Hello,

We build sprayers for fruit growers and sell them through farm dealers. Our customers have steep orchards where a tractor can't go, and they want a spraying quadcopter. Please design one. We expect to build 3,000 a year.

It must carry 30 L (30 kg) of spray and weigh 41.2 kg ready to fly with the tank empty. Fully loaded, it should hover for 0.13 h on one battery. It has to deliver at least 8 L/min in total, and the pilot must be able to change the drop size in flight. It has to follow the slope, see trees ahead and work at dusk.

The battery is the pack that our dealers already stock: 51.8 V, 29 Ah, 10.8 kg, 240 mm wide, 114 mm thick and 242 mm high. A guide rib on each narrow side makes it 283 mm wide. It is lowered onto its connector and has its own spring latches.

One person must be able to pack the aircraft without tools into 1,450 x 800 x 700 mm, for the back of a van. Tank and battery must also come out upward without tools. A full tank must stay put when a gust or a hard landing throws it upward at 3 g. The pilot wants to know how much liquid is left.

It will work in dust, rain and pesticide at up to 45 °C, and it gets hosed down. Dealers do the repairs: they must be able to change a damaged arm with hand tools, without cutting a wire.

Propeller blades will be the spare part that sells most, so we want to make them ourselves. We have no means of laying up fibre. Final assembly is bench work by a small crew with hand tools.

Regards,
Head of product, orchard sprayers

**Design reasoning**

**What 71 kg asks of four rotors**

Full, the aircraft should weigh 41.2 + 30 = 71.2 kg, so each rotor holds 175 N in hover. The battery stores 51.8 V x 29 Ah = 1.5 kWh. For 0.13 h it may give 11.5 kW at most, and that decides the propeller. With 1,092 mm blades the ideal hover power is 6.1 kW; at about 57% overall efficiency that is 10.6 kW, or 205 A, and lasts 0.14 h. A 900 mm propeller needs 21% more, 12.9 kW, and lasts 0.12 h. It loses.

For control I want about twice the weight in thrust. I buy an outrunner kit of 111 x 18 mm, design for a peak thrust of 373 N, and drive the propeller directly. At about 2,500 rpm hover asks for roughly 9 N·m; the motor gives 11 N·m at 100 A and 18 N·m at 160 A. Scaled up with thrust, 373 N would need about 19 N·m, so 18 N·m gives about 350 N, still twice the weight at 71.2 kg; to be tested. Four motors at 160 A draw 640 A, which the pack's maker has yet to confirm. Two 6003 bearings carry the shaft. The lower one takes the thrust, and the upper one slides on a wave washer. Each motor leans 5° about its arm, which adds to the yaw control.

**Folding arms that are longer than the body**

The rotors stand 1,720 mm apart across and 1,310 mm along, which leaves about 200 mm between the front and rear discs. Fixed arms can't meet the van's 800 mm. An arm reaches 848 mm from its hinge to its lamp. Folded down it would hit the ground, since the frame stands only 410 mm up; folded up it would break the 700 mm limit. So the arms swing level, the front ones aft and the rear ones forward. Folded, a front and a rear arm need the same strip beside the rail for about 400 mm, so I set the front arms 30 mm above the rails' middle and the rear ones 30 mm below. That leaves 15 mm between the 45 mm tubes. The front arms fold first.

At peak thrust the bending at the hinge is 373 N x 0.78 m = 291 N·m. Where the tube leaves its socket the lever is 665 mm, and 248 N·m on a 45 x 2 mm tube is 89 MPa. An aluminium tube would bear that too, but weighs 0.57 kg against 0.33 kg in carbon. Plain carbon tube can be bought cut and drilled, so the lack of a lay-up shop doesn't matter here.

The hinge is a fork on a 10 mm pin. If the pin took the whole moment, its bushes, 43 mm apart, would each see 6.8 kN, or 97 MPa on 10 x 7 mm; steel-backed composite bushes bear that. Block and socket butt together as the open stop. Leaning thrust and motor torque try to fold the arm with 25 + 18 = 43 N·m, about 0.6 kN at the lock, 70 mm from the pin. A plain latch would leave play there. Instead, a hand knob screws a hardened 30° cone into a seat that lies 0.5 mm off its axis, and so wedges the arm onto its stop. I estimate 1.3 kN at 2 N·m, still to be tested. Five turns free it.

Sockets, hinge blocks and motor mounts are needed at 12,000 a year each, counting both hands of block. They are die-cast in A380, with draft and cored holes, and machined mainly where they fit something.

**A frame drawn round the battery and the tank**

The pack is 283 mm over its ribs. With a 3 mm guide and 0.4 mm of play on each side, the rails stand 290 mm apart. They are 25 x 70 mm aluminium boxes, joined by three extruded cross beams. The battery drops in behind the middle beam and the tank in front of it. A tank slung underneath would mean lifting the aircraft to change it. The liquid's centre lies 55 mm ahead of the rotors' centre; its 16 N·m is trimmed by shifting about 12 N from the rear pair to the front pair.

The tank is rotationally moulded in HDPE. Its head spreads over the rails and rests in four seats, each on a 30 kg load cell, which tells the pilot what is left. Straps would spoil the weighing. So a quarter-turn latch under each rail reaches over a ledge in the tank's flank and stands 2 mm clear of it. Tank, pumps and liquid are about 33.5 kg; at 3 g that is 1 kN, or 500 N a latch. The nose is 50 x 5 mm and bends over the rail's edge with a 17 mm lever: 41 MPa, against about 160 MPa at yield.

**Drops**

Pressure nozzles set the drop size mainly by their orifice. A spinning disc changes it with speed, so two 73 mm discs hang under the rear rotors, on rubber mounts. Each has a diaphragm pump of 5 L/min. The disc motor's 0.07 N·m allows 18,000 rpm up to 1.6 L/min a side, but only 6,000 rpm at 5 L/min. The liquid alone takes that torque; seal and air drag will lower both speeds, by how much is to be worked out. Fine mist at full flow is therefore not available. The seals that guard the disc motors are fluoroelastomer.

**Blades without fibre lay-up**

The blades are injection moulded in PPS-GF40 round a die-cast root with a keyed tang. Plastic alone would have to hold the whole pull at its eye. I estimate 6.8 kN at 3,600 rpm, with 41 MPa in the plastic and 107 MPa in the root. They are thick and heavy for their size, and no blade flies before a spin and fatigue test.

**Wiring that folds**

The motors' current runs through one 35 mm² cable in each rail (5.9 A/mm²) to two 20 x 3 mm copper bars in the nose, and not through a circuit board. Each arm's leads cross the hinge in a 21 mm conduit that slides in the tube, with loose turns behind it. Those for the speed controller end in a keyed plug under it, small enough to slip back through the tube's hole once its grommet is out. The main boards sit in a moulded tray with a screwed lid on foam, slit rubber seals round the leads and a membrane vent. Stereo camera, radar, lidar and an ultrasonic ranger watch trees and slope; two floodlights serve at dusk.

**Building and repairing it**

The crew bolts up rails, beams and hinge blocks, then adds skids, cells and the battery socket. The nose goes on, then the arms, each built on the bench. Their leads are drawn into the open tray, sealed in and bolted down. Lid and covers follow, then the tank, latches, battery and, last, the propellers.

To change an arm, the dealer takes off the controller, unplugs it and the lamp's lead, frees the lock and storage clamp and draws the hinge pin. On a rear arm the nozzle's hose and lead come off as well.

**Check against the brief**

- Volume, 3,000 a year: the processes suit it; not costed.
- 30 L: not shown. I estimate about 31 L, but moulding tolerances can use up that 3%. The tank's head must become a little taller; to be proved by filling.
- 41.2 kg empty: missed. I count about 44.5 kg, 8% over. The 3.3 kg must come out of rails, beams, skids and die-castings; how thin their walls may go has to be worked out.
- 0.13 h of loaded hover: missed at this weight if it is to land safely; to be tested when lighter. At 74.5 kg the power rises to about 11.3 kW, and the pack gives 0.132 h with nothing in reserve. After 0.13 h that leaves 8 s to land. So the flight control board, which reads the pack's gauge, warns the pilot at 20% charge, so that he can reach clear ground, and lands the aircraft by itself at 8% if he doesn't. In loaded hover the landing starts 57 s after the warning, with 38 s left, and so after about 0.12 h. Both charges are still to be tested. At 41.2 kg empty, 8% is about 40 s, which is what 0.13 h would leave in air at 15 °C. At 45 °C the power is 5% higher and only 17 s remain, so the mass must fall further or the propellers grow.
- 8 L/min: met, 10 L/min by the pumps' rating. Drop size changes in flight, with the limit above; the drops themselves are to be measured.
- Packed size: met, about 1,280 x 690 x 610 mm with the blades folded along the arms. No tools. Lifting it is open: about 30 kg remain with battery and tank out, too much for one person. A ramp has to be agreed with the buyer.
- Battery out without tools: met; it lifts straight up, 3 mm clear of beam and tail cover.
- Tank out without tools: to be tested. Two latches, two hose couplings and four small plugs are let go by hand, but the flow meters pass the middle beam with only 1 mm to spare, which the tank's moulding tolerance can use up. The tank can then be drawn 5 mm forward on its way up: after 105 mm its head is over the front cover, and the meters reach the beam only after 121 mm.
- Tank held at 3 g: not shown. 41 MPa is for a steady pull, but the tank strikes the latch after 2 mm of free rise. That blow must be worked out, and the nose thickened if need be; the moulded ledge is to be tested.
- Liquid left: met by the load cells; accuracy to be tested.
- Slope, trees and dusk: equipped; to be flown.
- Dust, rain, pesticide, hosing and 45 °C: to be tested.
- Arm change with hand tools and no cut wire: met for the front arms, whose 25 mm plug passes the tube's 26 mm hole. On a rear arm the nozzle's plug and hose must also come back through the tube, which is to be tested.
- Blades made without lay-up: met, at the price of mass and with the fatigue test open.
- Final assembly with hand tools: open. Bearings, bushes and shafts are pressed in and the tank's bosses spin-welded; these parts must arrive ready fitted.

**Too heavy to hover for 0.13 h and still land**

The model that follows doesn't have the lighter frame or the taller tank yet. The lighter frame, and the test of the charges at which it warns and lands, hold up its release for flight.

design.py (build123d, millimetres) builds the pieces and their assembly, and ends with product, the parts list, where each made piece names the folder of its shop programs. Its other words: bodies: what moves as one, the first standing still; joins: how the copies of a body hold; joints: a tree, each at 0 in the pose drawn; stops: copies that meet at the end of a range; followers: pushed along until they touch; cables: drawn only; order: each copy with the way it comes from, and how far; show: about six seconds of the product at work; limbs: a latch, tab or flap that bends as part of its piece; carries: the load of its use; yearly: how many are made in a year; spec: the ratings, loads, sizes and flows of such a product; drives: what moves each axis; tools: tool points with their payload; balances: it walks, flies, swims or balances. Part 1 of 5:

FILE: design.py
"""Agricultural spraying quadcopter, 30 L: ladder frame, four folding arms, drop-in tank and battery, two mist nozzles.

x points to the aircraft's left, y aft, z up from the ground; the origin lies under the middle of the four rotors.
"""
import math
from collections import namedtuple
from functools import cache

from build123d import *


# ---- Frame
RAIL_X, RAIL_Z = 157.5, 410  # middle of the left rail
RAIL_W, RAIL_H, RAIL_L = 25, 70, 550
RAIL_SIDE, RAIL_DECK, RAIL_PAD, PAD_Z = 2.5, 6, 5, 12  # walls; the inner one is thicker where it is tapped
RAIL_IN, RAIL_OUT, RAIL_TOP, RAIL_END = RAIL_X - RAIL_W / 2, RAIL_X + RAIL_W / 2, RAIL_Z + RAIL_H / 2, RAIL_L / 2
BOLT_Z, SPACER_D = 23, 10  # frame bolts above and below the rails' middle, and the spacers that they clamp through
BEAM_Y, MID_BEAM_Y, NUT_BOLT_Y = 262, 105, 187
BEAM_BACK, BEAM_FRONT, BEAM_WEB, BEAM_FLANGE, BEAM_PORT = RAIL_END - BEAM_Y, 11, 4, 3, 11
TRAY_SCREW_X, TAIL_SCREW_X, PLUG_SCREW_X = 125, 45, 46
WAY_Y, WAY_Z, WAY_L, WAY_H, BEAM_WAY_X = 227.5, 21.5, 45, 13, 85  # cable ways through beam, rail and hinge block
BEAM_WINDOWS = ((-BEAM_WAY_X, WAY_L, WAY_H, WAY_H / 2), (0, 70, 26, 8), (BEAM_WAY_X, WAY_L, WAY_H, WAY_H / 2))  # middle, length, height, corner
PUMP_LEAD_Y, HOSE_HOLE_Y, GROMMET_D, CELL_HOLE = 40, 125, 12, 6.6
CELL_YS, CELL_L, CELL_H, CELL_SCREWS, CELL_LEAD = ((-145, 1), (65, -1)), 70, 13, (-27, -7), -17  # place, and the way that its live end points
SEAT_Y, SEAT_L, SEAT_T, SEAT_HORN, SEAT_SCREW, SEAT_PLAY = 25, 20, 4, 10, 5, 1  # the tank's seats on the live ends
CELL_STEP, STOP_GAP, STOP_SCREW = 2, 0.35, (6, 8)  # a cell sinks 0.3 at its 30 kg; a screw under its live end, set by gauge, takes what is over 35 kg
GUIDE_Y, GUIDE_W, GUIDE_TOP, GUIDE_FOOT, GUIDE_WALL = 155, 44, 48, -34, 3
GUIDE_GAP, GUIDE_RIB, GUIDE_SCREW, GUIDE_PLAY, LATCH = 18, 20, (17.5, 24), 0.4, 2.2

# ---- Skids
SKID_D, SKID_WALL, SKID_LEAN, SKID_Y = 25, 2, 20, 177
SKID_BEND = 57  # the tightest that the tube bears before ageing
SKID_CORNERS = ((SKID_Y, 310), (401, 138), (293, 12.5), (166, 12.5), (68, 110))  # y and height of one half's bends
SHOE_D, SHOE_L, SHOE_FLOOR, SHOE_FLANGE, SHOE_BOLT, SHOE_BORE = 32, 42, 8, 8, 29, SKID_D + 0.2
SHOE_SCREWS = [(x, y) for x in (-4.5, 7) for y in (-23, 23)]  # two rows across the rail, x outward

# ---- Arms and their hinges
PIN_X, PIN_Y, PIN_OFF = 220, 208, 33  # hinge pin, and its distance from the arm's axis
ARM_ANGLE, ARM_L, ARM_RISE, MOTOR_TILT = 32.5, 780, 30, 5
FOLD = 90 + ARM_ANGLE
TUBE_D, TUBE_WALL = 45, 2
NOSE_FRONT, NOSE_AFT, NOSE_OUT, NOSE_H, NOSE_WALL, BLOCK_FLANGE = 72, 14, 17, 24, 7, 7  # the block's nose, from the pin
RIB_T, RIB_TOP, BLOCK_RIBS, TAB_RIBS = 6, -19, (-69.5, -44, 11.5, 30), (-16, 1.5)  # gussets on both sides of every bolt
STOP_U = 47  # where socket and block butt together
LUG_Y, LUG_T, LUG_TOP, LUG_SCREWS = -12, 7, -18.5, ((-24, -43), (-24, -57))  # carries the storage clamp
PIN_D, BUSH_D, BUSH_L, BUSH_FLANGE, BUSH_WALL = 10, 12, 7, 18, 1
SOCKET_H, SOCKET_W, SOCKET_FLOOR, SOCKET_END, SLEEVE_D, SOCKET_RIBS, EYE_R = 32.5, 27, 52, 115, 53, (63, 74), 16
SOCKET_PLAY, FORK_END, GLUE_GAP, SOCKET_MOUTH = 0.1, 21, 0.1, 34
EAR_T, EAR_GAP, EAR_END = 7, 1.2, -18
# The lock, along its axis from the ear's inner face: a knob screws a 30 degree cone into a closed seat in the block
LOCK_X, LOCK_BOSS, LOCK_THREAD, LOCK_PITCH, LOCK_TURNS = -5, (25, 31), 12, 1.5, 5  # from the pin; the boss's diameter and end; the turns that free it
CONE_D, CONE_H, CONE_ANGLE, CONE_DRAW = 10, 6, 15, 0.5  # the seat lies so far off the cone's axis, and so draws the arm onto its stop
SEAT_D, SEAT_PRESS, SEAT_FLANGE = 14, 0.04, (17, 1.5)
INSERT_D, INSERT_L, INSERT_FLANGE, THREAD_START, RELIEF = 16, 12, (18, 1.5), 1.5, (9.8, 2.65)
COLLAR_D, COLLAR_END, FLUTES, FLUTE_D, FLUTE_DEEP, STEM_D, STEM_L, KNOB_PIN = 14.4, 26.5, 8, 6, 1, 8, 12, (3, 12, 6)  # the pin's diameter, length and place
PLUNGER_AT, PLUNGER_D, PLUNGER_L, PLUNGER_GAP, BALL_D, BALL_STROKE = 24, 8, 16, 0.3, 4.5, 1.5  # its ball clicks in the collar's flutes
# The conduit that carries each arm's leads through its hinge, and its holder in the block
CONDUIT_D, CONDUIT_AT, CONDUIT_OFF, CONDUIT_END = 21, (-31, -6.5), (3.5, -3), 150  # (y, z) in the block, (across, up) in the arm, and its end along the arm
HOLDER_H, HOLDER_WALL, HOLDER_LIP, HOLDER_EAR, HOLDER_SCREW = 19, 2.5, (1, 1.5), 6, (11, 17)
BUMPER_U, BUMPER = 140, (20, 12, 5)  # rubber pad on each rear arm, under the front arm when it is folded
KEY_US, KEY_BOSS = (95, 105), 29.5  # the screw that clocks the tube: one place for each hand of tilt
CLAMP_W, CLAMP_WALL, CLAMP_LIP, WHIP_X, WHIP_FLOOR = 20, 4.5, 3.5, 18, 4.5

# ---- Motor pod, from the point where the motor's axis meets the tube's
MOUNT_IN, MOUNT_OUT, MOUNT_D, MOUNT_TOP = -44, 52, 52, 42
MOUNT_WINDOWS, WINDOW_Z = ((-17, 20), (19, 22)), (-17, 16)  # middle and length
JAW_END, JAW_W, JAW_Z, JAW_FOOT, SLIT = 25, 14, -30, -35.5, 2
JAW_BOLTS, HANGER_BOLTS = (-36, 19.5), (-8, 8)
MOTOR_SCREW, MOUNT_LUG = (22, 31), 12
OUTLET_X, OUTLET_D, ESC_HOLE_X, ESC_HOLE_D, LAMP_SCREW_X = 35, 16, -72, 26, 48
ESC_X0, ESC_X1, ESC_W, ESC_TOP, ESC_NOSE, ESC_SEAM = -186, -64, 62, 58, -47, -81.5
ESC_PLUG, ESC_PLUG_NECK, ESC_PLUG_KEY = (25, 10), (22, 7), 10.5  # the harness's plug under the controller: its head, its neck in the tube, and its flat
PHASE_PLUG, PHASE_Z, PHASE_DEEP, PHASE_KEY, PHASE_BACK = (26, 10), 34.5, 8, 3, -36  # the motor's plug in the controller's nose
STRAP_X, STRAP_L, STRAP_WALL, STRAP_SCREW, STRAP_LUG, STRAP_GAP = -119, 62, 2.5, (22, 30), 4, 0.5
LENS_D, LENS_H, LENS_FLANGE, LENS_SPIGOT, LENS_WALL, LAMP_BOARD_D, LAMP_BOSS, LAMP_PAD = 41, 16, 2.5, 8, 2.5, 34, 11, 12
BOARD_T = 1.6

# ---- Motor 111 x 18 and propeller 43 x 14, from the top of the mount
BASE_D, BASE_T, BASE_TUBE, BASE_H, BASE_BOSS = 104, 3.5, 44, 32, 10
BEARING_D, BEARING_OD, BEARING_W, BEARING_RING = 17, 35, 10, 22.8  # 6003
BEARING_SEAT, BEARING_SLIDE, SHAFT_D = BEARING_OD - 0.015, BEARING_OD + 0.01, BEARING_D + 0.001  # M6 below, G6 above, j5
BEARING_WAVE, BEARING_GAP = (29, 34.6, 0.4), 1.7  # the wave washer under the upper outer ring, 3.8 high when free
STATOR_D, STATOR_H, STATOR_Z, STATOR_SLOTS, MAGNETS = 111, 18, 11, 36, 42
BELL_D, RING_Z, RING_TOP, RING_WALL, BELL_TOP, BELL_WALL, BELL_SLOTS, BELL_SLOT = 120, 6, 33.5, 2, 42, 3.5, 18, 13.5
SHAFT_HEAD, SHAFT_HEAD_H, SHAFT_END, SHAFT_THREAD, BELL_BORE, BELL_PRESS = 22, 3, 0.3, 14, 18, 0.06
HUB_H, HUB_D, HUB_END, HUB_SCREW, HUB_FLOOR, PIVOT, ROOT_D, ROOT_H = 16, 54, 16, (9, 15), 4, 33, 42, 16
WASHER_D, WASHER_T, PLATE_T, PROP_D = 26, 1.5, 5, 1092
PIVOT_D, PIVOT_SEAT, PIVOT_PLAY = 14, 2, 0.05  # the sleeve that a blade turns on stands in a seat of the hub
# The blade is moulded round a metal root: a boss for the pivot's bush, a plate round it, and a keyed tang
EYE_BUSH, EYE_PRESS, ROOT_BOSS, ROOT_PLATE, ROOT_PIN = (16, 15), 0.04, 24, (16.2, 6.6), (17, 3.5)  # the bush's outside and length; the plate's radius and thickness; the mould's pin that clocks it
BLADE_WAVE, WAVE_GAP = (14.5, 24, 0.5), 1.3  # its wave washer, 1.8 high when free
PIVOT_L = ROOT_H + 2 * WASHER_T + WAVE_GAP
ROTOR_ANGLES = (95, 90, 87, 92)  # to their arms: front left, front right, rear left, rear right
BLADE_Z = BELL_TOP + HUB_H + WASHER_T + ROOT_H / 2
BLADE_L, BLADE_NECK, BLADE_BLEND = PROP_D / 2 - PIVOT, 20, 45
BLADE_ROWS = (  # from the pivot: station, leading edge, trailing edge, their heights, thickness; they rise from the root, so that pull and lift run through the eye
    (BLADE_NECK, ROOT_D / 2, -ROOT_D / 2, 0, 0, ROOT_H), (32, 20.8, -21.2, 1, -1, 13.4), (43, 20.6, -23.4, 3, -2.6, 11), (55, 20.5, -28.5, 5, -5, 9),
    (75, 20.7, -37.5, 7.4, -8.4, 7.3), (100, 21.2, -45, 8.6, -11.4, 6.4), (125, 21.7, -47.9, 9, -11.8, 6.2), (150, 22, -49, 9, -12, 6.1),
    (210, 22, -47, 8, -9, 5.7), (275, 20, -42, 6.5, -6, 5.2), (340, 18, -37, 5, -4, 4.6), (400, 15.5, -32, 4, -2.5, 4),
    (450, 13, -27.5, 3, -2, 3.3), (482, 10, -23, 2.5, -1, 2.6), (502, 6, -18.5, 2, -0.5, 2), (BLADE_L, -1, -13, 1.4, 0, 1.6))
TANG_ROWS = ((BLADE_NECK, ROOT_PLATE[0], -ROOT_PLATE[0], 0, 0, ROOT_PLATE[1]), (32, 16.2, -16.2, 0.9, -0.6, 5.6), (43, 15.5, -15.5, 2.7, -1, 4),
             (55, 14.5, -13, 4.3, -0.6, 3), (75, 11, -9, 5.6, 1.1, 2.4), (95, 6, -6, 5.3, 2.3, 2))
TANG_KEYS, TANG_KEY_D, TANG_EDGE = ((28, -8), (28, 8), (42, -7), (42, 7), (58, 1)), 6, 1.9

# ---- Nozzle, from the same point as the pod
HANGER_TOP, HANGER_FOOT, HANGER_D, HANGER_WALL, HANGER_EAR, HOSE_EYE_X = -37, -62, 72, 3, 4, 41.5
HOSE_D, SUCTION_D, HOSE_PROUD = 8, 9, 1  # both have a bore of 6; the suction hose's middle lies so far outside the groove round the tank
DAMPER_D, DAMPER_H, DAMPER_BUSH, DAMPER_AT = 10, 10, 4, (11, 15.5)
STALK_D, STALK_BORE, STALK_SEAT, STALK_L, STALK_SCREW, STALK_PORT = 50, 44, 44.5, 132, 4, (225, 57)  # the leak test port: angle, and place from the top
PLUG_L, PLUG_PLAY, PLUG_HEAD, RING_AT, RING_CORD, RING_GROOVE = 14, 0.1, 6, 10.5, 2, (41.3, 2.65)
STALK_TOP = HANGER_TOP - HANGER_WALL - DAMPER_H - PLUG_HEAD
FOOT_D, FOOT_L, FOOT_COLLAR = 48, 14, 2
FEED_Z, FEED_X, FEED_D, FEED_THREAD, SPIN_SCREW = -8, 12.5, 5, 8, 12.5
SEAL_D, SEAL_W, SPINDLE_D, SPINDLE_FLAT = 16, 7, 6, (5, 2)
SHROUD_D, SHROUD_H, SHROUD_NECK, SHROUD_WALL = 82, 12, (44, 4), 2.5
TEETH, TOOTH_H, SPOUT_H = 48, 5.5, 14  # the ring of teeth that breaks up the disc's droplets
DISC_D, DISC_T, DISC_HUB, DISC_VANES = 73, 2.5, 5, 24
SPIN_D, SPIN_L, SPINDLE_L, SPIN_GASKET, SQUEEZE = 36, 62, 40, 0.5, 0.2  # the disc's motor; flat gaskets are squeezed by that share
SPIN_PILOT, SPIN_GASKET_D, FOAM_SQUEEZE = 2, 34.2, 0.3  # the motor stands so deep in the foot
SPIN_Z = PLUG_L - SPIN_PILOT

# ---- Tank unit
TANK_WALL, TANK_SEAT, TANK_RIDGE, TANK_EAVE = 3, RAIL_TOP + CELL_H + SEAT_T, 572, 524
TANK_TOP = (165, -228, 112)  # each storey: half width, front, back
TANK_MID, TANK_LOW, TANK_REAR = (139, -204, 91), (134, -198, -38), (78.5, -110, 88)
TANK_STEP, TANK_WAIST, TANK_FLOOR, TANK_CHEEK = 285, 245, 138, (20, 62)  # a groove runs round the waist; the head's front corners are swept back
TANK_NICHE = ((TANK_FLOOR - 10, 72, 52), (TANK_WAIST - 25, 38, 14))  # over the drain, for the hoses: height, half width and depth, at its foot and its top
NECK_BLEND = 8
KEEL_HALF, KEEL_H, KEEL_PLAY = 160, 11, 3  # drops in between the load cells' live ends
# A quarter-turn latch under each rail reaches over a ledge in the tank's flank; it stands clear of it, so that the cells weigh the whole load
LATCH_Y, LATCH_TURN, LATCH_T, LATCH_PLAY, LATCH_GAP = -55, 90, 5, 0.4, 2  # place, swing, thickness, end play, and the gap over the ledge
LATCH_REACH, LATCH_NOSE, LATCH_LEVER, LATCH_GRIP = 32, (-12, 38), 50, (9, 4, 22, 14)  # from its pivot; the grip's middle, thickness, start and depth
LATCH_SLEEVE, LATCH_WASHER, LATCH_HUB, LATCH_STOP = (5.3, 10, 10), (5.3, 15, 2), 17, 6  # bore, outside and length of each; the stop is a post beside the rail
DETENT_AT, DETENT_HOLE = 8.5, (3.3, 1.5)  # a ball plunger in the latch clicks into one hole of the rail when it is shut, and into another when it is open
LEDGE_Z, LEDGE_W = RAIL_Z - RAIL_H / 2 - LATCH_PLAY - LATCH_T - LATCH_GAP, 18
LEDGE_ROOM, LEDGE_ROOF, LEDGE_BLEND = 12, 35, 6  # the groove over it: height at its back, slope of its roof, and radius of its rim
NECK_AT, NECK_TILT, NECK_D = (106, -55, 589), 14, 118
NECK_MOUTH, BASKET_LIP, BASKET_RIM, VENT_D = 92, 4, 1, 6
DRAIN_AT, DRAIN_D, DRAIN_BORE = (0, -142, 103), 32, 22
DRAIN_SOCKET, DRAIN_THREAD, DRAIN_L = 13, (26.44, 1.814), 14  # a socket-fusion adaptor for 32 mm PE pipe, with a G 3/4 thread
CAP_D, CAP_H, CAP_WALL, CAP_RIBS, CAP_RIB, GASKET_T = 129, 27, 3, 10, 1.5, 3
CAP_PITCH, THREAD_H, THREAD_TIP, THREAD_PLAY, THREAD_Z, CAP_RELIEF = 6, 2.6, 1.3, 0.9, -19, (-8.5, -3.5)
PUMP_Y, PUMP_Z, PUMP_OFF, PUMP_PORT_Z = 22, 230, 29, 18
PUMP_SCREWS, TANK_NUT_D, TANK_NUT_H = [(y, z) for y in (-37, 37) for z in (0, -36)], 22, 7  # on bosses that are spin-welded to the unbroken wall
PUMP_X = TANK_REAR[0] + TANK_NUT_H + PUMP_OFF
BATTERY_W, BATTERY_Y, BATTERY_Z = 240, (121, 235), (245, 487)

# ---- Nose, covers and what they hold
SHELL, TRAY_BACK = 2.5, 4.2  # walls
TRAY_FRONT, TRAY_FLOOR, TRAY_TOP, TRAY_W, TRAY_KNEE = -520, 367, 438, (127, 170), -303
POSTS, POST_TOP = ((80, -492), (122, -385)), 482  # carry the cover
NOSE_TIP, LENS_X, LENS_Y, LENS_Z, POD_R, POD_OUT, EYE_D, NOSE_TOP = -627, 98, -590, 407, 24, 126, 22, 449
STEREO_Y, STEREO_T, STEREO_EAR, STEREO_SCREW = -572, 5, 2, 55
COVER_ROWS = (  # y, half width, shoulder, ridge
    (-645, 116, 408, 471), (-590, 126, 435, 499), (-530, 137, 461, 522), (-470, 148, 481, 538),
    (-410, 159, 495, 550), (-350, 170, 506, 559), (-290, 181, 514, 564), (-230, 185, 519, 567))
COVER_EDGE = ((-660, 459), (-577, 433.5), (-548, 431), (-503, 372), (-284, 377), (-282, 471), (-200, 471))
COVER_FRONT = ((400, -631), (450, -628), (490, -617), (530, -596))  # height and y of the prow
COVER_SWEEP, COVER_CHEEK, MAST_AT, MAST_D, MAST_TOP = 27, 102, (171, -253), 41, 539
TAIL_ROWS = (  # y, half width, floor, shoulder, half width of the hump, top
    (238, 169.5, 363, 450, 141, 480), (290, 167, 364, 448, 138, 477), (345, 155, 367, 440, 129, 468), (392, 130, 371, 426, 110, 455))
LID_T, PAD_T, UNIT_GASKET = 1.5, 3, (42, 20, 1)  # the tray's lid, the foam under it, and the gasket of each unit under the floor
POWER_AT, POWER_SIZE, POWER_SCREWS = (0, -402, 378), (208, 60), ((-99, 0, 99), (-25, 25))
CONTROL_AT, CONTROL_SIZE, CONTROL_SCREW, CONTROL_STANDOFF = (0, -467, 402), (124, 78), (55, 24), 10
# Under it the inertial sensor rides on 120 g of steel and four gel mounts of 0.8 N/mm: they resonate at 25 Hz, and pass a tenth of the blades' 84 Hz
CARRIER, CARRIER_MOUNT, GEL_D, GEL_H = (70, 44, 5), (28, 13), 12, 12
SENSOR_SIZE, SENSOR_SCREW, SENSOR_WASHER, SENSOR_PLUG = (36, 28), 10, (3.2, 7, 1), 13.5
RADAR_AT, LIDAR_AT, SONAR_AT, LINK_AT, BACKUP_AT = (0, -500), (-92, -447), (82, -440), (92, -308), (116, -455)
UNIT_SCREW, BACKUP_SCREW, LEAD_HOLE, VENT_AT = 14, 26, (-30, -292), (-92, -308)
BRACKET_Y, BRACKET_T, BRACKET_Z, BRACKET_HALF, BRACKET_NECK, BRACKET_TAB, BRACKET_BEND = -301, 3, (242, 316), 48, 41, 30, 3
BRACKET_WINDOW, BRACKET_SCREW, WING_L, WING_ANGLE = (48, 30, 293), (18, 21), 124, 15
HANGER_SCREWS = [(x, z) for x in (-33, 33) for z in (288, 307)]
FLOOD_W, FLOOD_H, FLOOD_T, FLOOD_AT, FLOOD_Z, FLOOD_SCREW, FLOOD_FLANGE = 92, 68, 24, 62, 279, (52, 16), 3
CAMERA_Z, CAMERA_OUT, CAMERA_SCREW, YOKE_HALF, YOKE_SCREW = 254, 28, 33, 27.2, 14

# The bus bars: plus lies high, so that its leads pass well over the minus bar; a minus lug (M5) does not go on a plus stud (M6)
Bar = namedtuple("Bar", "y z ends screws thread studs battery")  # z is the underside; ends, screws, studs and battery are places along x
BARS = {"plus": Bar(-366, 406.5, (-112, 112), (-86.5, 0, 59), 6, {"front left": 44, "front right": -44, "rear left": 104, "rear right": -104, "board": -72}, 74),
        "minus": Bar(-338, 383, (-127, 97), (-65, 0, 66), 5, {"front left": 46, "front right": -46, "rear left": 85, "rear right": -116, "board": 18}, -84)}
BAR_W, BAR_T, BATTERY_THREAD, FUSE_REACH, FUSE_H = 20, 3, 8, 26, 9  # the power board's fuse stands on the plus bar
# Where each lead passes the tray's back wall, from the middle of the left rail (x, z) or of the beam's window, and its diameter
RAIL_LEADS = {"battery": (-3.5, 0, 11), "plus": (4, 6.5, 6), "minus": (4, -6.5, 6), "signal": (5.3, 0, 4), "cell 2": (-4.5, 9.5, 3.5), "pump": (-4.5, -9.5, 3.5),
              "cell 1": (-0.5, 13.5, 3.5), "meter": (-0.5, -13.5, 3.5), "data": (4.5, 13, 3.5), "nozzle": (4.5, -13, 3.5)}
BEAM_LEADS, HARNESS_WINDOW = {"plus": (8, 0, 6), "minus": (0, 0, 6), "signal": (-8, 0, 4)}, (-10.5, 8.5, -17, 17)
# Terminals and plugs of the power board and of the flight control board, in their own coordinates
POWER_LUGS = {"plus": (-32, -6), "minus": (32, -6)}
POWER_PLUGS = {"control": (0, -13), **{f"{what} {side}": (way * x, y) for side, way in (("left", 1), ("right", -1))
                                      for what, x, y in (("pump", 86, 4), ("nozzle", 86, -11), ("flood", 12, 7))}}
CONTROL_PLUGS = {"power": (-40, 0), "backup": (48, 0), "sensor": (57, 0), **{name: (pitch * (k - (len(row) - 1) / 2), y) for y, pitch, row in (
    (33, 11, ("data right", "rear right", "front right", "meter right", "link", "meter left", "front left", "rear left", "data left")),
    (-33, 12, ("cell 1 right", "cell 2 right", "lidar", "radar", "stereo", "sonar", "cell 2 left", "cell 1 left"))) for k, name in enumerate(row)}}


# ======== Sketching and feature helpers
UP = (Align.CENTER, Align.CENTER, Align.MIN)
DOWN = (Align.CENTER, Align.CENTER, Align.MAX)
PITCH = {3: 0.5, 4: 0.7, 5: 0.8, 6: 1, 8: 1.25, 10: 1.5}
CUT = Mode.SUBTRACT
Bore = namedtuple("Bore", "at way d depth thread thread_depth", defaults=(0, 0))


def sin(degrees):
    return math.sin(math.radians(degrees))


def cos(degrees):
    return math.cos(math.radians(degrees))


def tan(degrees):
    return math.tan(math.radians(degrees))


def four(x, y):
    return [(x, y), (-x, y), (-x, -y), (x, -y)]


def both(half):
    """A whole outline from its right half, listed from bottom to top."""
    return [*half, *((-c[0], *c[1:]) for c in reversed(half) if c[0])]


def rect(x0, x1, y0, y1, r=0):
    return [(x0, y0, r), (x1, y0, r), (x1, y1, r), (x0, y1, r)]


def rounded_corner(before, corner, after, r):
    """Start, middle and end of the arc that rounds a corner."""
    a, b = (before - corner).normalized(), (after - corner).normalized()
    half = a.get_angle(b) / 2
    return corner + a * (r / tan(half)), corner + (a + b).normalized() * (r / sin(half) - r), corner + b * (r / tan(half))


def outline(corners, plane=Plane.XY):
    """A face through corners (x, y) or (x, y, radius)."""
    points, edges = [Vector(*c[:2]) for c in corners], []
    arcs = [rounded_corner(points[k - 1], p, points[(k + 1) % len(points)], c[2]) if c[2:] and c[2] else (p,)
            for k, (p, c) in enumerate(zip(points, corners))]
    for arc, following in zip(arcs, arcs[1:] + arcs[:1]):
        if len(arc) == 3:
            edges.append(Edge.make_three_point_arc(*arc))
        if (following[0] - arc[-1]).length > 1e-6:
            edges.append(Edge.make_line(arc[-1], following[0]))
    return plane * Face(Wire(edges))


def inset(corners, by):
    """The same outline, so much further in all round."""
    points, result = [Vector(*c[:2]) for c in corners], []
    turn = math.copysign(1, sum(points[k - 1].cross(p).Z for k, p in enumerate(points)))
    for k, (p, c) in enumerate(zip(points, corners)):
        a, b = (p - points[k - 1]).normalized(), (points[(k + 1) % len(points)] - p).normalized()
        moved = p + Vector(0, 0, turn).cross(a + b) * (by / (1 + a.dot(b)))
        r = c[2] if c[2:] else 0
        result.append((moved.X, moved.Y, r and max(r - by * turn * math.copysign(1, a.cross(b).Z), 0.3)))
    return result


def prism(corners, plane, height, draft=0, mode=Mode.ADD):
    """Extrudes an outline; with draft it narrows as it leaves the plane, with negative draft it widens."""
    if draft:
        return loft([outline(corners, plane), outline(inset(corners, abs(height) * tan(draft)), plane.offset(height))], ruled=True, mode=mode)
    return extrude(outline(corners, plane), abs(height), dir=plane.z_dir * math.copysign(1, height), mode=mode)


def turned(profile, mode=Mode.ADD):
    """Revolves a profile (radius, z) about z."""
    return revolve(outline(profile, Plane.XZ), Axis.Z, mode=mode)


def on(at, way=(0, 0, 1), across=None):
    """The place at a point whose z points that way."""
    return Location(Plane(at, x_dir=across, z_dir=way))


def peg(at, way, d, length, draft=0, mode=Mode.ADD):
    """A round boss, pin or hole."""
    plane = Plane(at, z_dir=way)
    add(Solid.make_cone(d / 2, d / 2 - length * tan(draft), length, plane) if draft else Solid.make_cylinder(d / 2, length, plane), mode=mode)


def brick(x0, x1, y0, y1, z0, z1, r=0, mode=Mode.ADD):
    return prism(rect(x0, x1, y0, y1, r), level(z0), z1 - z0, mode=mode)


def level(z):
    return Plane.XY.offset(z)


def across(y):
    """The plane at y on which a sketch reads (x, z); its normal points forward."""
    return Plane.XZ.offset(-y)


def along(x):
    """The plane at x on which a sketch reads (y, z)."""
    return Plane.YZ.offset(x)


def tapped(at, way, size, depth, through=False):
    pitch = PITCH[size]
    return Bore(at, way, round(size - pitch + 0.001, 1), depth + (2 if through else 0) * pitch + 3 * pitch, size, depth + (2 * pitch if through else 0))


def drill(bores):
    """Drilled holes with their points; threads at the major diameter."""
    for b in bores:
        r = b.d / 2
        mouth = [(b.thread / 2, -1), (b.thread / 2, b.thread_depth), (r, b.thread_depth)] if b.thread else [(r, -1)]
        tool = Solid.revolve(outline([(0, -1), *mouth, (r, b.depth), (0, b.depth + r / tan(59))], Plane.XZ), 360, Axis.Z)
        add(on(b.at, b.way) * tool, mode=CUT)


def gate_flat(at, out):
    """A slight flat on a round rim, where the gate is trimmed off."""
    split(bisect_by=Plane(at, z_dir=Vector(out) + Vector(0, 0, tan(0.6))), keep=Keep.BOTTOM)


def creases(part):
    """The edges where two faces meet at an angle."""
    normals = {}
    for face in part.faces():
        for edge in face.edges():
            normals.setdefault(edge, []).append(face.normal_at(edge @ 0.5))
    return [edge for edge, sides in normals.items() if sides[0].get_angle(sides[-1]) > 3]


# ======== Frame
def rail_section():
    """The left rail's outside and inside; its inner wall lies toward -x."""
    wall, pad, deck = RAIL_W / 2 - RAIL_SIDE, RAIL_PAD - RAIL_W / 2, RAIL_H / 2 - RAIL_DECK
    half = [(wall, deck, 1), (pad, deck, 1), (pad, PAD_Z, 1), (-wall, PAD_Z - 2, 1)]
    return rect(-RAIL_W / 2, RAIL_W / 2, -RAIL_H / 2, RAIL_H / 2, 1.5), half + [(x, -z, r) for x, z, r in reversed(half)]


RAIL_WAYS = ((-WAY_Y, WAY_Z), (WAY_Y, -WAY_Z))
RAIL_BOLTS = [(y, z) for y in (-BEAM_Y, -NUT_BOLT_Y, MID_BEAM_Y, NUT_BOLT_Y, BEAM_Y) for z in (-BOLT_Z, BOLT_Z)]


def rail_bores(side):
    """The holes of the left (1) or right (-1) rail, by the face that they enter."""
    inner, top = -side * RAIL_W / 2, RAIL_H / 2
    return {
        "inner": [Bore((inner, y, z), (side, 0, 0), d, deep + 1) for d, deep in ((SPACER_D + 0.2, RAIL_PAD), (6.6, RAIL_W)) for y, z in RAIL_BOLTS]
        + [tapped((inner, GUIDE_Y + y, z), (side, 0, 0), 4, RAIL_PAD, True) for y, z in four(*GUIDE_SCREW)],
        "top": [tapped((0, y + end * dy, top), (0, 0, -1), 4, RAIL_DECK, True) for y, end in CELL_YS for dy in CELL_SCREWS]
        + [tapped((0, y + end * SEAT_Y, top), (0, 0, -1), STOP_SCREW[0], RAIL_DECK, True) for y, end in CELL_YS]
        + [Bore((0, y + end * CELL_LEAD, top), (0, 0, -1), CELL_HOLE, RAIL_DECK + 1) for y, end in CELL_YS],
        "bottom": [tapped((side * x, end * SKID_Y + y, -top), (0, 0, 1), 5, RAIL_DECK, True) for end in (-1, 1) for x, y in SHOE_SCREWS]
        + [tapped((0, LATCH_Y, -top), (0, 0, 1), 5, RAIL_DECK, True)]
        + [Bore((side * DETENT_AT, LATCH_Y + y, -top), (0, 0, 1), *DETENT_HOLE) for y in (-DETENT_AT, DETENT_AT)]
        + [Bore((0, y, -top), (0, 0, 1), GROMMET_D, RAIL_DECK + 1) for y in (PUMP_LEAD_Y, HOSE_HOLE_Y)]}


@cache
def make_left_rail():
    outside, inside = rail_section()
    with BuildPart() as rail:
        prism(outside, across(RAIL_END), RAIL_L)
        prism(inside, across(RAIL_END), RAIL_L, mode=CUT)
        with BuildSketch(Plane.YZ):
            with Locations(*RAIL_WAYS):
                SlotOverall(WAY_L, WAY_H)
        extrude(amount=RAIL_W, both=True, mode=CUT)
        for bores in rail_bores(1).values():
            drill(bores)
    return rail.part


def make_right_rail():
    return mirror(make_left_rail(), Plane.YZ)


def beam_section():
    """A channel with two screw ports, (y, z); the web lies toward +y."""
    h, web, port = RAIL_H / 2, BEAM_BACK - BEAM_WEB, BEAM_PORT / 2
    half = [(web, BOLT_Z - 3.5, 1), (port + 0.5, BOLT_Z - 3.5, 1), (3, BOLT_Z - port, 3), (-port, BOLT_Z - port, 5), (-port, h - BEAM_FLANGE, 1),
            (-BEAM_FRONT, h - BEAM_FLANGE, 0.5), (-BEAM_FRONT, h, 0.5), (BEAM_BACK, h, 1)]
    return half + [(y, -z, r) for y, z, r in reversed(half)]


BEAM_END_BORES = [tapped((end * RAIL_IN, 0, z), (-end, 0, 0), 6, 17) for end in (-1, 1) for z in (-BOLT_Z, BOLT_Z)]
BEAM_WEB_BORES = [Bore((x, BEAM_BACK, z), (0, -1, 0), 3.3, BEAM_BACK, 4, 9.5) for dx in (TRAY_SCREW_X, TAIL_SCREW_X) for x, z in four(dx, BOLT_Z)] + [
    Bore((x, BEAM_BACK, 0), (0, -1, 0), 4.5, BEAM_WEB + 1) for x in (-PLUG_SCREW_X, PLUG_SCREW_X)]


def make_cross_beam():
    with BuildPart() as beam:
        prism(beam_section(), along(-RAIL_IN), 2 * RAIL_IN)
        for z in (-BOLT_Z, BOLT_Z):
            peg((-RAIL_IN, 0, z), (1, 0, 0), 5, 2 * RAIL_IN, mode=CUT)
        for x, length, high, r in BEAM_WINDOWS:
            prism(rect(x - length / 2, x + length / 2, -high / 2, high / 2, r), across(BEAM_BACK), BEAM_WEB, mode=CUT)
        drill(BEAM_END_BORES + BEAM_WEB_BORES)
    return beam.part


def make_battery_guide():
    """Lies on the rail's inner face: x along the rail, y up, z inboard."""
    with BuildPart() as guide:
        prism(rect(-GUIDE_W / 2, GUIDE_W / 2, GUIDE_FOOT, GUIDE_TOP, 4), Plane.XY, GUIDE_WALL, 1)
        for way in (-1, 1):
            rib = ((GUIDE_GAP / 2, GUIDE_FOOT + 2), (GUIDE_GAP / 2 + GUIDE_WALL, GUIDE_FOOT + 2), (GUIDE_GAP / 2 + GUIDE_WALL, GUIDE_TOP - 1),
                   (GUIDE_GAP / 2 + 1.5, GUIDE_TOP - 1), (GUIDE_GAP / 2, GUIDE_TOP - 9))
            prism([(way * x, y) for x, y in rib], level(GUIDE_WALL), GUIDE_RIB - GUIDE_WALL, 0.6)
        with Locations(*four(*GUIDE_SCREW)):
            Cylinder(4.5 / 2, GUIDE_WALL, align=UP, mode=CUT)
    return guide.part


def skid_path():
    """The corners of the skid's centre line in its own plane: x along the aircraft, y up the slope from the shoes' tops."""
    half = [Vector(SKID_Y, -SHOE_FLOOR), *(Vector(y, (z - RAIL_Z + RAIL_H / 2) / cos(SKID_LEAN)) for y, z in SKID_CORNERS)]
    return half + [Vector(-p.X, p.Y) for p in reversed(half)]


def make_skid():
    corners = skid_path()
    with BuildPart() as skid:
        with BuildLine() as path:
            FilletPolyline(*corners, radius=SKID_BEND)
        with BuildSketch(Plane(corners[0], z_dir=(0, -1, 0))):
            Circle(SKID_D / 2)
            Circle(SKID_D / 2 - SKID_WALL, mode=CUT)
        sweep(path=path.wire())
        with Locations((SKID_Y, -SHOE_BOLT), (-SKID_Y, -SHOE_BOLT)):
            Cylinder(5.5 / 2, 2 * SKID_D, mode=CUT)
    return skid.part


SHOE_SEAT = Plane((0, 0, 0), x_dir=(cos(SKID_LEAN), 0, -sin(SKID_LEAN)), z_dir=(sin(SKID_LEAN), 0, cos(SKID_LEAN)))  # the rail's underside
SHOE_END = SHOE_SCREWS[-1][1] + 7
SHOE_BORES = [Bore(tuple(SHOE_SEAT.from_local_coords((x, y, 0))), tuple(-SHOE_SEAT.z_dir), 5.5, SHOE_FLANGE + 1) for x, y in SHOE_SCREWS] + [
    Bore((SHOE_D / 2 + 1, 0, -SHOE_BOLT), (-1, 0, 0), 5.5, SHOE_D + 3)]


@cache
def skid_shoe_casting():
    """The skid's leg enters from -z; the cross bolt draws the slit socket shut on it."""
    with BuildPart() as shoe:
        prism(rect(-12, 11.7, -SHOE_END, SHOE_END, 4), level(5), -25, 0.6)
        split(bisect_by=SHOE_SEAT.offset(-SHOE_FLANGE))
        split(bisect_by=Plane(SHOE_SEAT.from_local_coords((RAIL_W / 2 - 0.5, 0)), z_dir=-SHOE_SEAT.x_dir))  # clear of the rear hinge block
        peg((0, 0, 7), (0, 0, -1), SHOE_D + 1, SHOE_L + 7, 0.7)
        split(bisect_by=SHOE_SEAT, keep=Keep.BOTTOM)
        peg((0, 0, -SHOE_L), (0, 0, 1), SKID_D - 0.4, SHOE_L - SHOE_FLOOR - 0.3, 0.8, CUT)
        with BuildPart(mode=CUT):  # cored out above the leg's end
            peg((0, 0, -SHOE_FLOOR - 1), (0, 0, 1), SKID_D - 2 * SKID_WALL, 12, 2)
            split(bisect_by=SHOE_SEAT.offset(-3.5), keep=Keep.BOTTOM)
        prism(rect(-1.4, 1.4, SKID_D / 2 - 2, SHOE_D / 2 + 2), level(-SHOE_L), SHOE_L - SHOE_FLANGE - 5, 0.8, CUT)
    return shoe.part


def make_skid_shoe():
    with BuildPart() as shoe:
        add(skid_shoe_casting())
        peg((0, 0, -SHOE_L), (0, 0, 1), SHOE_BORE, SHOE_L - SHOE_FLOOR, mode=CUT)
        peg((0, 0, -SHOE_L), (0, 0, 1), SHOE_BORE + 1, 1, 45, CUT)
        drill(SHOE_BORES)
    return shoe.part


# ======== Arm hinge
def to_block(u, v):
    """A point of the open arm (along it, and across toward the pin) as seen from the pin, square to the frame."""
    return u * cos(ARM_ANGLE) + (v - PIN_OFF) * sin(ARM_ANGLE), -u * sin(ARM_ANGLE) + (v - PIN_OFF) * cos(ARM_ANGLE)


def to_socket(x, y):
    return x * cos(ARM_ANGLE) - y * sin(ARM_ANGLE), PIN_OFF + x * sin(ARM_ANGLE) + y * cos(ARM_ANGLE)


BLOCK_BACK = RAIL_OUT - PIN_X
BLOCK_FACE = BLOCK_BACK + BLOCK_FLANGE
BLOCK_FOOT, BLOCK_DECK, BLOCK_AFT = -ARM_RISE - RAIL_H / 2, RAIL_H / 2 - ARM_RISE, BLOCK_RIBS[-1] + RIB_T / 2 + 0.5
BLOCK_BOLTS = [(PIN_Y - y, z - ARM_RISE) for y in (BEAM_Y, NUT_BOLT_Y) for z in (BOLT_Z, -BOLT_Z)]
SEAT_X = LOCK_X - CONE_DRAW
HOLDER_BORES = [tapped((BLOCK_BACK, CONDUIT_AT[0] + y, CONDUIT_AT[1] + HOLDER_SCREW[1]), (1, 0, 0), 4, BLOCK_FLANGE, True) for y in (-HOLDER_SCREW[0], HOLDER_SCREW[0])]
LUG_BORES = [tapped((x, LUG_Y, z), (0, -1, 0), 4, LUG_T, True) for x, z in LUG_SCREWS]


def block_gussets():
    """Ribs that lead the arm's moment from the nose to the four bolts."""
    half, high, foot = RIB_T / 2, RIB_TOP - BLOCK_FACE, BLOCK_FOOT + 1.5
    with BuildPart() as gussets:
        for y in BLOCK_RIBS:
            prism(rect(y - half, y + half, foot, TAB_RIBS[1] if y > NOSE_AFT else 4 - NOSE_H, 1), along(BLOCK_FACE), high, 1)
        for z in TAB_RIBS:
            prism(rect(NOSE_AFT - 1, BLOCK_RIBS[-1] + half, z - half, z + half, 1), along(BLOCK_FACE), high, 1)
        prism([(BLOCK_FACE, BLOCK_FOOT), (BLOCK_FACE + 4, BLOCK_FOOT), (RIB_TOP, 3 - NOSE_H), (RIB_TOP, NOSE_H), (BLOCK_FACE, NOSE_H)], across(50), 140, mode=Mode.INTERSECT)
        split(bisect_by=Plane((RIB_TOP, NOSE_AFT + 2, 0), z_dir=(cos(25), sin(25), 0)), keep=Keep.BOTTOM)
    return gussets.part


@cache
def hinge_block_casting():
    """Front left block, about its pin; turned over it serves at the rear left."""
    reach, front, back = 80, -NOSE_FRONT - 1.4, NOSE_AFT + 1.2
    with BuildPart() as block:
        prism(rect(-NOSE_FRONT - 0.9, NOSE_AFT + 0.6, -NOSE_H - 0.4, NOSE_H + 0.4, 3), along(BLOCK_FACE), reach, 0.7)
        prism(rect(-BUSH_FLANGE / 2 - 2, NOSE_AFT + 0.6, -NOSE_H - 1, NOSE_H + 1, 2), along(BLOCK_FACE), reach, 0.7)  # pads for the bushes
        prism([(BLOCK_FACE - 1, -90), (-30, -90), (-30, -NOSE_FRONT - 4.6), (*to_block(STOP_U, -21),), (*to_block(STOP_U, 20), 2), (11, -22, 4),
               (NOSE_OUT, -9, 10), (NOSE_OUT, NOSE_AFT + 1, NOSE_AFT + 1), (BLOCK_FACE - 1, NOSE_AFT + 1.5)], level(-40), 80, mode=Mode.INTERSECT)
        add(block_gussets())
        prism(rect(LUG_Y - LUG_T, LUG_Y, BLOCK_FOOT + 1, 2 - NOSE_H, 1), along(BLOCK_FACE), LUG_TOP - BLOCK_FACE, 0.55)
        prism(rect(NOSE_WALL - 1 - NOSE_FRONT, NOSE_AFT + 0.6 - NOSE_WALL, NOSE_WALL - NOSE_H, NOSE_H - NOSE_WALL, 2), along(BLOCK_FACE), reach, -0.8, CUT)
        prism([(front, BLOCK_FOOT, 3.5), (BLOCK_AFT, BLOCK_FOOT, 3.5), (BLOCK_AFT, BLOCK_DECK, 3.5), (back, BLOCK_DECK, 4), (back, NOSE_H + 1.5, 3), (front, NOSE_H + 1.5, 3.5)],
              along(BLOCK_BACK), BLOCK_FLANGE, 1)
        for y, z in BLOCK_BOLTS:
            peg((BLOCK_BACK, y, z), (1, 0, 0), 6.6, BLOCK_FLANGE, -2, CUT)
        y, z = PIN_Y - WAY_Y, WAY_Z - ARM_RISE
        prism(rect(y - WAY_L / 2, y + WAY_L / 2, z - WAY_H / 2, z + WAY_H / 2, WAY_H / 2 - 0.1), along(BLOCK_BACK), BLOCK_FLANGE, -2, CUT)
    return block.part


@cache
def make_left_hinge_block():
    with BuildPart() as block:
        add(hinge_block_casting())
        Cylinder(BUSH_D / 2, 60, mode=CUT)
        for way in (1, -1):
            peg((0, 0, way * NOSE_H), (0, 0, way), BUSH_FLANGE + 1, 3, mode=CUT)
            peg((0, 0, way * NOSE_H), (0, 0, -way), BUSH_D + 1, 1, 45, CUT)
        peg((SEAT_X, -NOSE_FRONT - 1, 0), (0, 1, 0), SEAT_D, NOSE_WALL + 2, mode=CUT)
        peg((SEAT_X, SEAT_FLANGE[1] - NOSE_FRONT, 0), (0, -1, 0), SEAT_FLANGE[0] + 0.5, 3, mode=CUT)
        peg((SEAT_X, SEAT_FLANGE[1] - NOSE_FRONT, 0), (0, 1, 0), SEAT_D + 0.6, 1, 45, CUT)
        drill(LUG_BORES + HOLDER_BORES)
    return block.part


def make_right_hinge_block():
    return mirror(make_left_hinge_block(), Plane.YZ)


EAR_IN = -NOSE_FRONT - EAR_GAP
EAR_OUT = EAR_IN - EAR_T
FORK = NOSE_H + BUSH_WALL + SOCKET_PLAY
KEY_BORES = [tapped((u, 0, way * KEY_BOSS), (0, 0, -way), 4, KEY_BOSS - TUBE_D / 2, True) for u, way in zip(KEY_US, (1, -1))]
LOCK_PLANE = Plane((*to_socket(LOCK_X, EAR_IN), 0), x_dir=(0, 0, 1), z_dir=(sin(ARM_ANGLE), -cos(ARM_ANGLE), 0))  # z out along the lock, x toward its plunger
PLUNGER_NOSE = COLLAR_D / 2 + PLUNGER_GAP
PLUNGER_BORE = tapped(tuple(LOCK_PLANE.from_local_coords((PLUNGER_NOSE + PLUNGER_L, 0, PLUNGER_AT))), (0, 0, -1), PLUNGER_D, PLUNGER_L, True)
INSERT_ROOM, INSERT_SEAT = INSERT_FLANGE[0] + 0.5, INSERT_L - INSERT_FLANGE[1]
WINDOW_MOUTH = LOCK_BOSS[0] / 2 + 0.5
LOCK_WINDOW = [(*to_socket(x, y), r) for x, y, r in rect(LOCK_X - 6.5, LOCK_X + 7.5, EAR_IN - 27, EAR_OUT - 0.1, 2)]  # it cores the boss, and drains it


@cache
def socket_throat():
    """The room for the block's nose, with its lead-in."""
    ear_end, cast = to_socket((STOP_U + EAR_IN * sin(ARM_ANGLE)) / cos(ARM_ANGLE), EAR_IN), FORK - 0.3
    mouth = [(-41, cast + 1.8), (-EYE_R, cast + 1.5), (3 - EYE_R, cast), (SOCKET_FLOOR + 3, cast - 0.7)]
    with BuildPart() as throat:
        prism([(-40, 60), (SOCKET_FLOOR + 3, 60), (SOCKET_FLOOR + 3, SOCKET_W + 1.4), (23, SOCKET_W + 1), (23, 23.5), (STOP_U, 23), ear_end, to_socket(-40, EAR_IN), (-40, -52)], level(-40), 80)
        prism([*mouth, *((u, -z) for u, z in reversed(mouth))], across(70), 140, mode=Mode.INTERSECT)
        prism(rect(0, 31, 6 - FORK, FORK - 6, 8), across(SOCKET_W + 2), 8)  # the side wall runs into the cheeks in a curve
    return throat.part

@cache
def arm_socket_casting():
    """x along the arm, the pin at +y; turned over it serves the other hand."""
    plan = [(*to_socket(EAR_END, EAR_OUT), 2), to_socket(13, EAR_OUT), (SOCKET_FLOOR + 1.5, SOCKET_W + 1.5, 2),
            (8, PIN_OFF + EYE_R, 20), (-EYE_R, PIN_OFF + EYE_R, EYE_R - 1), (-EYE_R, PIN_OFF - 9, 12)]
    with BuildPart() as socket:
        prism(plan, Plane.XY, SOCKET_H, 1)
        for u in SOCKET_RIBS:
            prism(rect(u - 2.5, u + 2.5, -SOCKET_W - 0.5, SOCKET_W + 0.5, 1.5), Plane.XY, SOCKET_H, 1.5)
        for v in (-15, 0, 15):
            prism(rect(SOCKET_FLOOR, SOCKET_RIBS[-1], v - 2.5, v + 2.5), level(15), SOCKET_H - 15, 2)
        with BuildPart():  # the lock's boss
            peg(LOCK_PLANE.origin, LOCK_PLANE.z_dir, *LOCK_BOSS)
            prism([to_socket(x, y) for x, y, _ in rect(LOCK_X - 20, LOCK_X + 20, EAR_IN - LOCK_BOSS[1], EAR_IN - 1)], Plane.XY, SOCKET_H, 1.5, Mode.INTERSECT)
        mirror(about=Plane.XY)
        peg(PLUNGER_BORE.at, PLUNGER_BORE.way, PLUNGER_D + 4, PLUNGER_L, -2)
        peg((SOCKET_FLOOR, 0, 0), (1, 0, 0), SLEEVE_D, SOCKET_END - SOCKET_FLOOR)
        for b in KEY_BORES:
            peg(b.at, b.way, 10, 8, -3)
        add(socket_throat(), mode=CUT)
        prism(LOCK_WINDOW, level(-WINDOW_MOUTH), WINDOW_MOUTH + 5.5, 2, CUT)
        peg(PLUNGER_BORE.at, PLUNGER_BORE.way, PLUNGER_BORE.d - 0.5, PLUNGER_L - 1, 2.5, CUT)
        peg((SOCKET_END, 0, 0), (-1, 0, 0), TUBE_D - 0.3, SOCKET_END - SOCKET_FLOOR - 0.4, 0.6, CUT)
        peg((SOCKET_FLOOR + 1, 0, 0), (-1, 0, 0), SOCKET_MOUTH + 0.2, 7, 1, CUT)
    return socket.part


def make_arm_socket():
    with BuildPart() as socket:
        add(arm_socket_casting())
        peg((SOCKET_FLOOR, 0, 0), (1, 0, 0), TUBE_D + 2 * GLUE_GAP, SOCKET_END, mode=CUT)
        peg((SOCKET_END, 0, 0), (-1, 0, 0), TUBE_D + 2 * GLUE_GAP + 1, 1, 45, CUT)
        brick(-EYE_R - 1, FORK_END, -PIN_OFF, PIN_OFF + EYE_R + 1, -FORK, FORK, mode=CUT)  # the fork's faces are milled
        peg((0, PIN_OFF, -40), (0, 0, 1), PIN_D + 0.03, 80, mode=CUT)
        peg((0, PIN_OFF, SOCKET_H), (0, 0, -1), PIN_D + 1, 1, 45, CUT)
        peg(LOCK_PLANE.offset(-1).origin, LOCK_PLANE.z_dir, INSERT_D, LOCK_BOSS[1], mode=CUT)  # tapped
        peg(LOCK_PLANE.offset(INSERT_SEAT).origin, LOCK_PLANE.z_dir, INSERT_ROOM, LOCK_BOSS[1], mode=CUT)
        drill([*KEY_BORES, PLUNGER_BORE])
    return socket.part


CONE_FLANK = [(CONE_D / 2 - CONE_H * tan(CONE_ANGLE), -EAR_GAP - CONE_H), (CONE_D / 2, -EAR_GAP)]
CONE_FRONT = [*CONE_FLANK, (CONE_D / 2, THREAD_START - 1), (LOCK_THREAD / 2, THREAD_START), (LOCK_THREAD / 2, INSERT_L)]
CONE_STEM = [(STEM_D / 2 - 0.01, COLLAR_END), (STEM_D / 2 - 0.01, COLLAR_END + STEM_L - 0.5), (STEM_D / 2 - 0.51, COLLAR_END + STEM_L)]
COLLAR_START, FLUTE_R = INSERT_L + RELIEF[1], COLLAR_D / 2 - FLUTE_DEEP + FLUTE_D / 2
KNOB_PIN_BORE = Bore((STEM_D / 2, 0, COLLAR_END + KNOB_PIN[2]), (-1, 0, 0), KNOB_PIN[0], STEM_D + 1)


def make_lock_cone():
    """Hardened cone, M12 x 1.5 thread, fluted collar and the knob's stem."""
    with BuildPart() as cone:
        turned([(0, CONE_FLANK[0][1]), *CONE_FRONT, (RELIEF[0] / 2, INSERT_L), (RELIEF[0] / 2, COLLAR_START), (COLLAR_D / 2, COLLAR_START), (COLLAR_D / 2, COLLAR_END),
                *CONE_STEM, (0, COLLAR_END + STEM_L)])
        with Locations((0, 0, COLLAR_START)), PolarLocations(FLUTE_R, FLUTES):
            Cylinder(FLUTE_D / 2, COLLAR_END - COLLAR_START, align=UP, mode=CUT)
        drill([KNOB_PIN_BORE])
    return cone.part


SEAT_FLANK, SEAT_R = [(r + CONE_DRAW, z) for r, z in CONE_FLANK], (SEAT_D + SEAT_PRESS) / 2
SEAT_END, SEAT_SHOULDER = SEAT_FLANK[0][1], -EAR_GAP - SEAT_FLANGE[1]


def make_lock_seat():
    """Hardened, ground and pressed into the block; the cone bears on it along one side of its flank."""
    with BuildPart() as seat:
        turned([*SEAT_FLANK, (SEAT_FLANGE[0] / 2, -EAR_GAP), (SEAT_FLANGE[0] / 2, SEAT_SHOULDER), (SEAT_R, SEAT_SHOULDER), (SEAT_R, SEAT_END + 0.8), (SEAT_R - 0.3, SEAT_END)])
    return seat.part


HOLDER_BASE, HOLDER_FOOT = 2.2, -9.5  # it bridges the hinge grommet's flange, and its legs end over the block's floor


def holder_arch(r, foot):
    return [(r, foot), (r, r, r - 0.01), (-r, r, r - 0.01), (-r, foot)]


def make_conduit_holder():
    """An arch over the cable way, z out of the block's flange. Its lip stands in the conduit's first groove, and the block's floor keeps the conduit in it."""
    r, (lip, lip_t), (x, y) = CONDUIT_D / 2 + 0.3, HOLDER_LIP, HOLDER_SCREW
    with BuildPart() as holder:
        prism(both([(x - 2, 6), (x + 5, y - 4, 3), (x + 5, y + 5, 4)]), level(HOLDER_BASE), HOLDER_EAR - HOLDER_BASE, 1)
        prism(holder_arch(r + HOLDER_WALL, HOLDER_FOOT), level(HOLDER_BASE), HOLDER_H - HOLDER_BASE, 0.7)
        prism(holder_arch(r, HOLDER_FOOT - 1), level(HOLDER_BASE), HOLDER_H - HOLDER_BASE - lip_t, 0.7, CUT)
        prism(holder_arch(CONDUIT_D / 2 - lip, HOLDER_FOOT - 1), level(HOLDER_H), -lip_t, mode=CUT)
        for way in (1, -1):
            peg((way * x, y, 0), (0, 0, 1), 8, HOLDER_BASE)
            peg((way * x, y, 0), (0, 0, 1), 4.5, HOLDER_EAR, -1, CUT)
    return holder.part


CLAMP_AT = (PIN_OFF, -2 * ARM_RISE)  # the other arm's tube when it is folded, from the pin
WHIP_Z, CLAMP_HEEL, CLAMP_ROOT = CLAMP_AT[1] - 36, -31, (8, 64)  # the lower jaw bends about that root
CLAMP_BORES = [Bore((WHIP_X, -WHIP_Z, CLAMP_W / 2), (0, -1, 0), 5.2, WHIP_FLOOR + 0.5)]


@cache
def storage_clamp_moulding():
    """In the block's coordinates, with y down and z aft from its lug. The socket sweeps over the upper jaw, which only guides; the lower one springs."""
    (x, z), bore = CLAMP_AT, TUBE_D / 2
    r, lip = bore + CLAMP_WALL, CLAMP_LIP - bore
    jaws = [(x + 27, r, 1), (x + 27, r - 2.2, 1), (x + 17, bore + 0.3, 4), (x + 2, bore + 0.3), (x - 2, bore - 0.5),
            (x, 2 - bore), (x + 13, lip + 0.4, 4), (x + 27, lip - 6, 1), (x + 25, lip - 9.6, 1), (x + 14, lip - CLAMP_WALL - 0.3, 2), (x + 6, -r, 20)]
    body = [(CLAMP_HEEL, -36, 3), (-17.5, -36, 3), (-16.5, -47.5, 3), (x - r + 2, -47.5, 1), (x - r + 12, z + r, 22), *((a, z + b, *c) for a, b, *c in jaws),
            (WHIP_X + 10, z - r + 0.5, 1), (WHIP_X + 9, WHIP_Z, 2), (WHIP_X - 9, WHIP_Z, 2), (WHIP_X - 9.5, z - 15, 8), (x - r, z + 2, 3),
            (-16, -64, 4), (CLAMP_HEEL, -64, 3)]
    with BuildPart() as clamp:
        prism([(a, -b, *c) for a, b, *c in body], Plane.XY, CLAMP_W, 0.6)
        peg((x, -z, 0), (0, 0, 1), TUBE_D, CLAMP_W, -0.6, CUT)
        for window in (rect(CLAMP_HEEL + 2.5, -19, 48.8, 51.2, 1), ((-16.5, 51, 1), (-16.5, 60.3, 1), (-7, 57.8, 1), (-7, 51, 1)),
                       ((-3.5, 51, 1), (-3.5, 56.8, 1), (6.3, 55, 1), (7.5, 51, 1)),
                       ((WHIP_X - 6.2, 75.5, 0.6), (WHIP_X - 5.5, -WHIP_Z - WHIP_FLOOR, 0.7), (WHIP_X + 5.5, -WHIP_Z - WHIP_FLOOR, 0.7), (WHIP_X + 6, 85.5, 0.7))):
            prism(window, Plane.XY, CLAMP_W, -0.6, CUT)
        for a, b in LUG_SCREWS:
            peg((a, -b, 0), (0, 0, 1), 4.5, 6, mode=CUT)
            peg((a, -b, 5), (0, 0, 1), 8, CLAMP_W - 5, -1, CUT)
    return clamp.part


def make_left_storage_clamp():
    with BuildPart() as clamp:
        add(storage_clamp_moulding())
        drill(CLAMP_BORES)
    return clamp.part


def make_right_storage_clamp():
    return mirror(make_left_storage_clamp(), Plane.YZ)


def make_arm_tube():
    """Roll-wrapped carbon tube, sold cut and drilled."""
    start = SOCKET_FLOOR - ARM_L
    with BuildPart() as tube:
        peg((start, 0, 0), (1, 0, 0), TUBE_D, MOUNT_OUT - start)
        peg((start, 0, 0), (1, 0, 0), TUBE_D - 2 * TUBE_WALL, MOUNT_OUT - start, mode=CUT)
        for u, hand in zip(KEY_US, (1, -1)):
            peg((u - ARM_L, 0, 0), (0, -hand * sin(MOTOR_TILT), cos(MOTOR_TILT)), 4.2, TUBE_D, mode=CUT)
        peg((ESC_HOLE_X, 0, 0), (0, 0, 1), ESC_HOLE_D, TUBE_D, mode=CUT)
        peg((OUTLET_X, 0, 0), (0, 0, -1), OUTLET_D, TUBE_D, mode=CUT)
        peg((LAMP_SCREW_X, -TUBE_D, 0), (0, 1, 0), 3.2, 2 * TUBE_D, mode=CUT)
    return tube.part


def make_arm_bumper():
    """Self-adhesive, as it lies on the tube."""
    length, width, high = BUMPER
    with BuildPart() as bumper:
        prism(rect(-length / 2, length / 2, -width / 2, width / 2, 4), level(TUBE_D / 2 - 2), high + 2, 12)
        peg((-length, 0, 0), (1, 0, 0), TUBE_D + 0.1, 2 * length, mode=CUT)
    return bumper.part


# ======== Motor pod
MOUNT_BORE, MOUNT_CORE = TUBE_D + 0.1, TUBE_D - 0.5
MOUNT_BORES = [Bore((x, y, MOUNT_TOP - MOUNT_LUG), (0, 0, 1), 5.5, MOUNT_LUG + 1) for x, y in four(*MOTOR_SCREW)] + [
    Bore((OUTLET_X, 0, -MOUNT_D / 2), (0, 0, 1), OUTLET_D, 9), *(tapped((LAMP_SCREW_X, way * MOUNT_D / 2, 0), (0, -way, 0), 3, 3.5, True) for way in (1, -1))]
MOUNT_POCKET = rect(MOUNT_IN + 4, MOUNT_OUT - 4, 3.5 - MOUNT_D / 2, MOUNT_D / 2 - 3.5, 5)
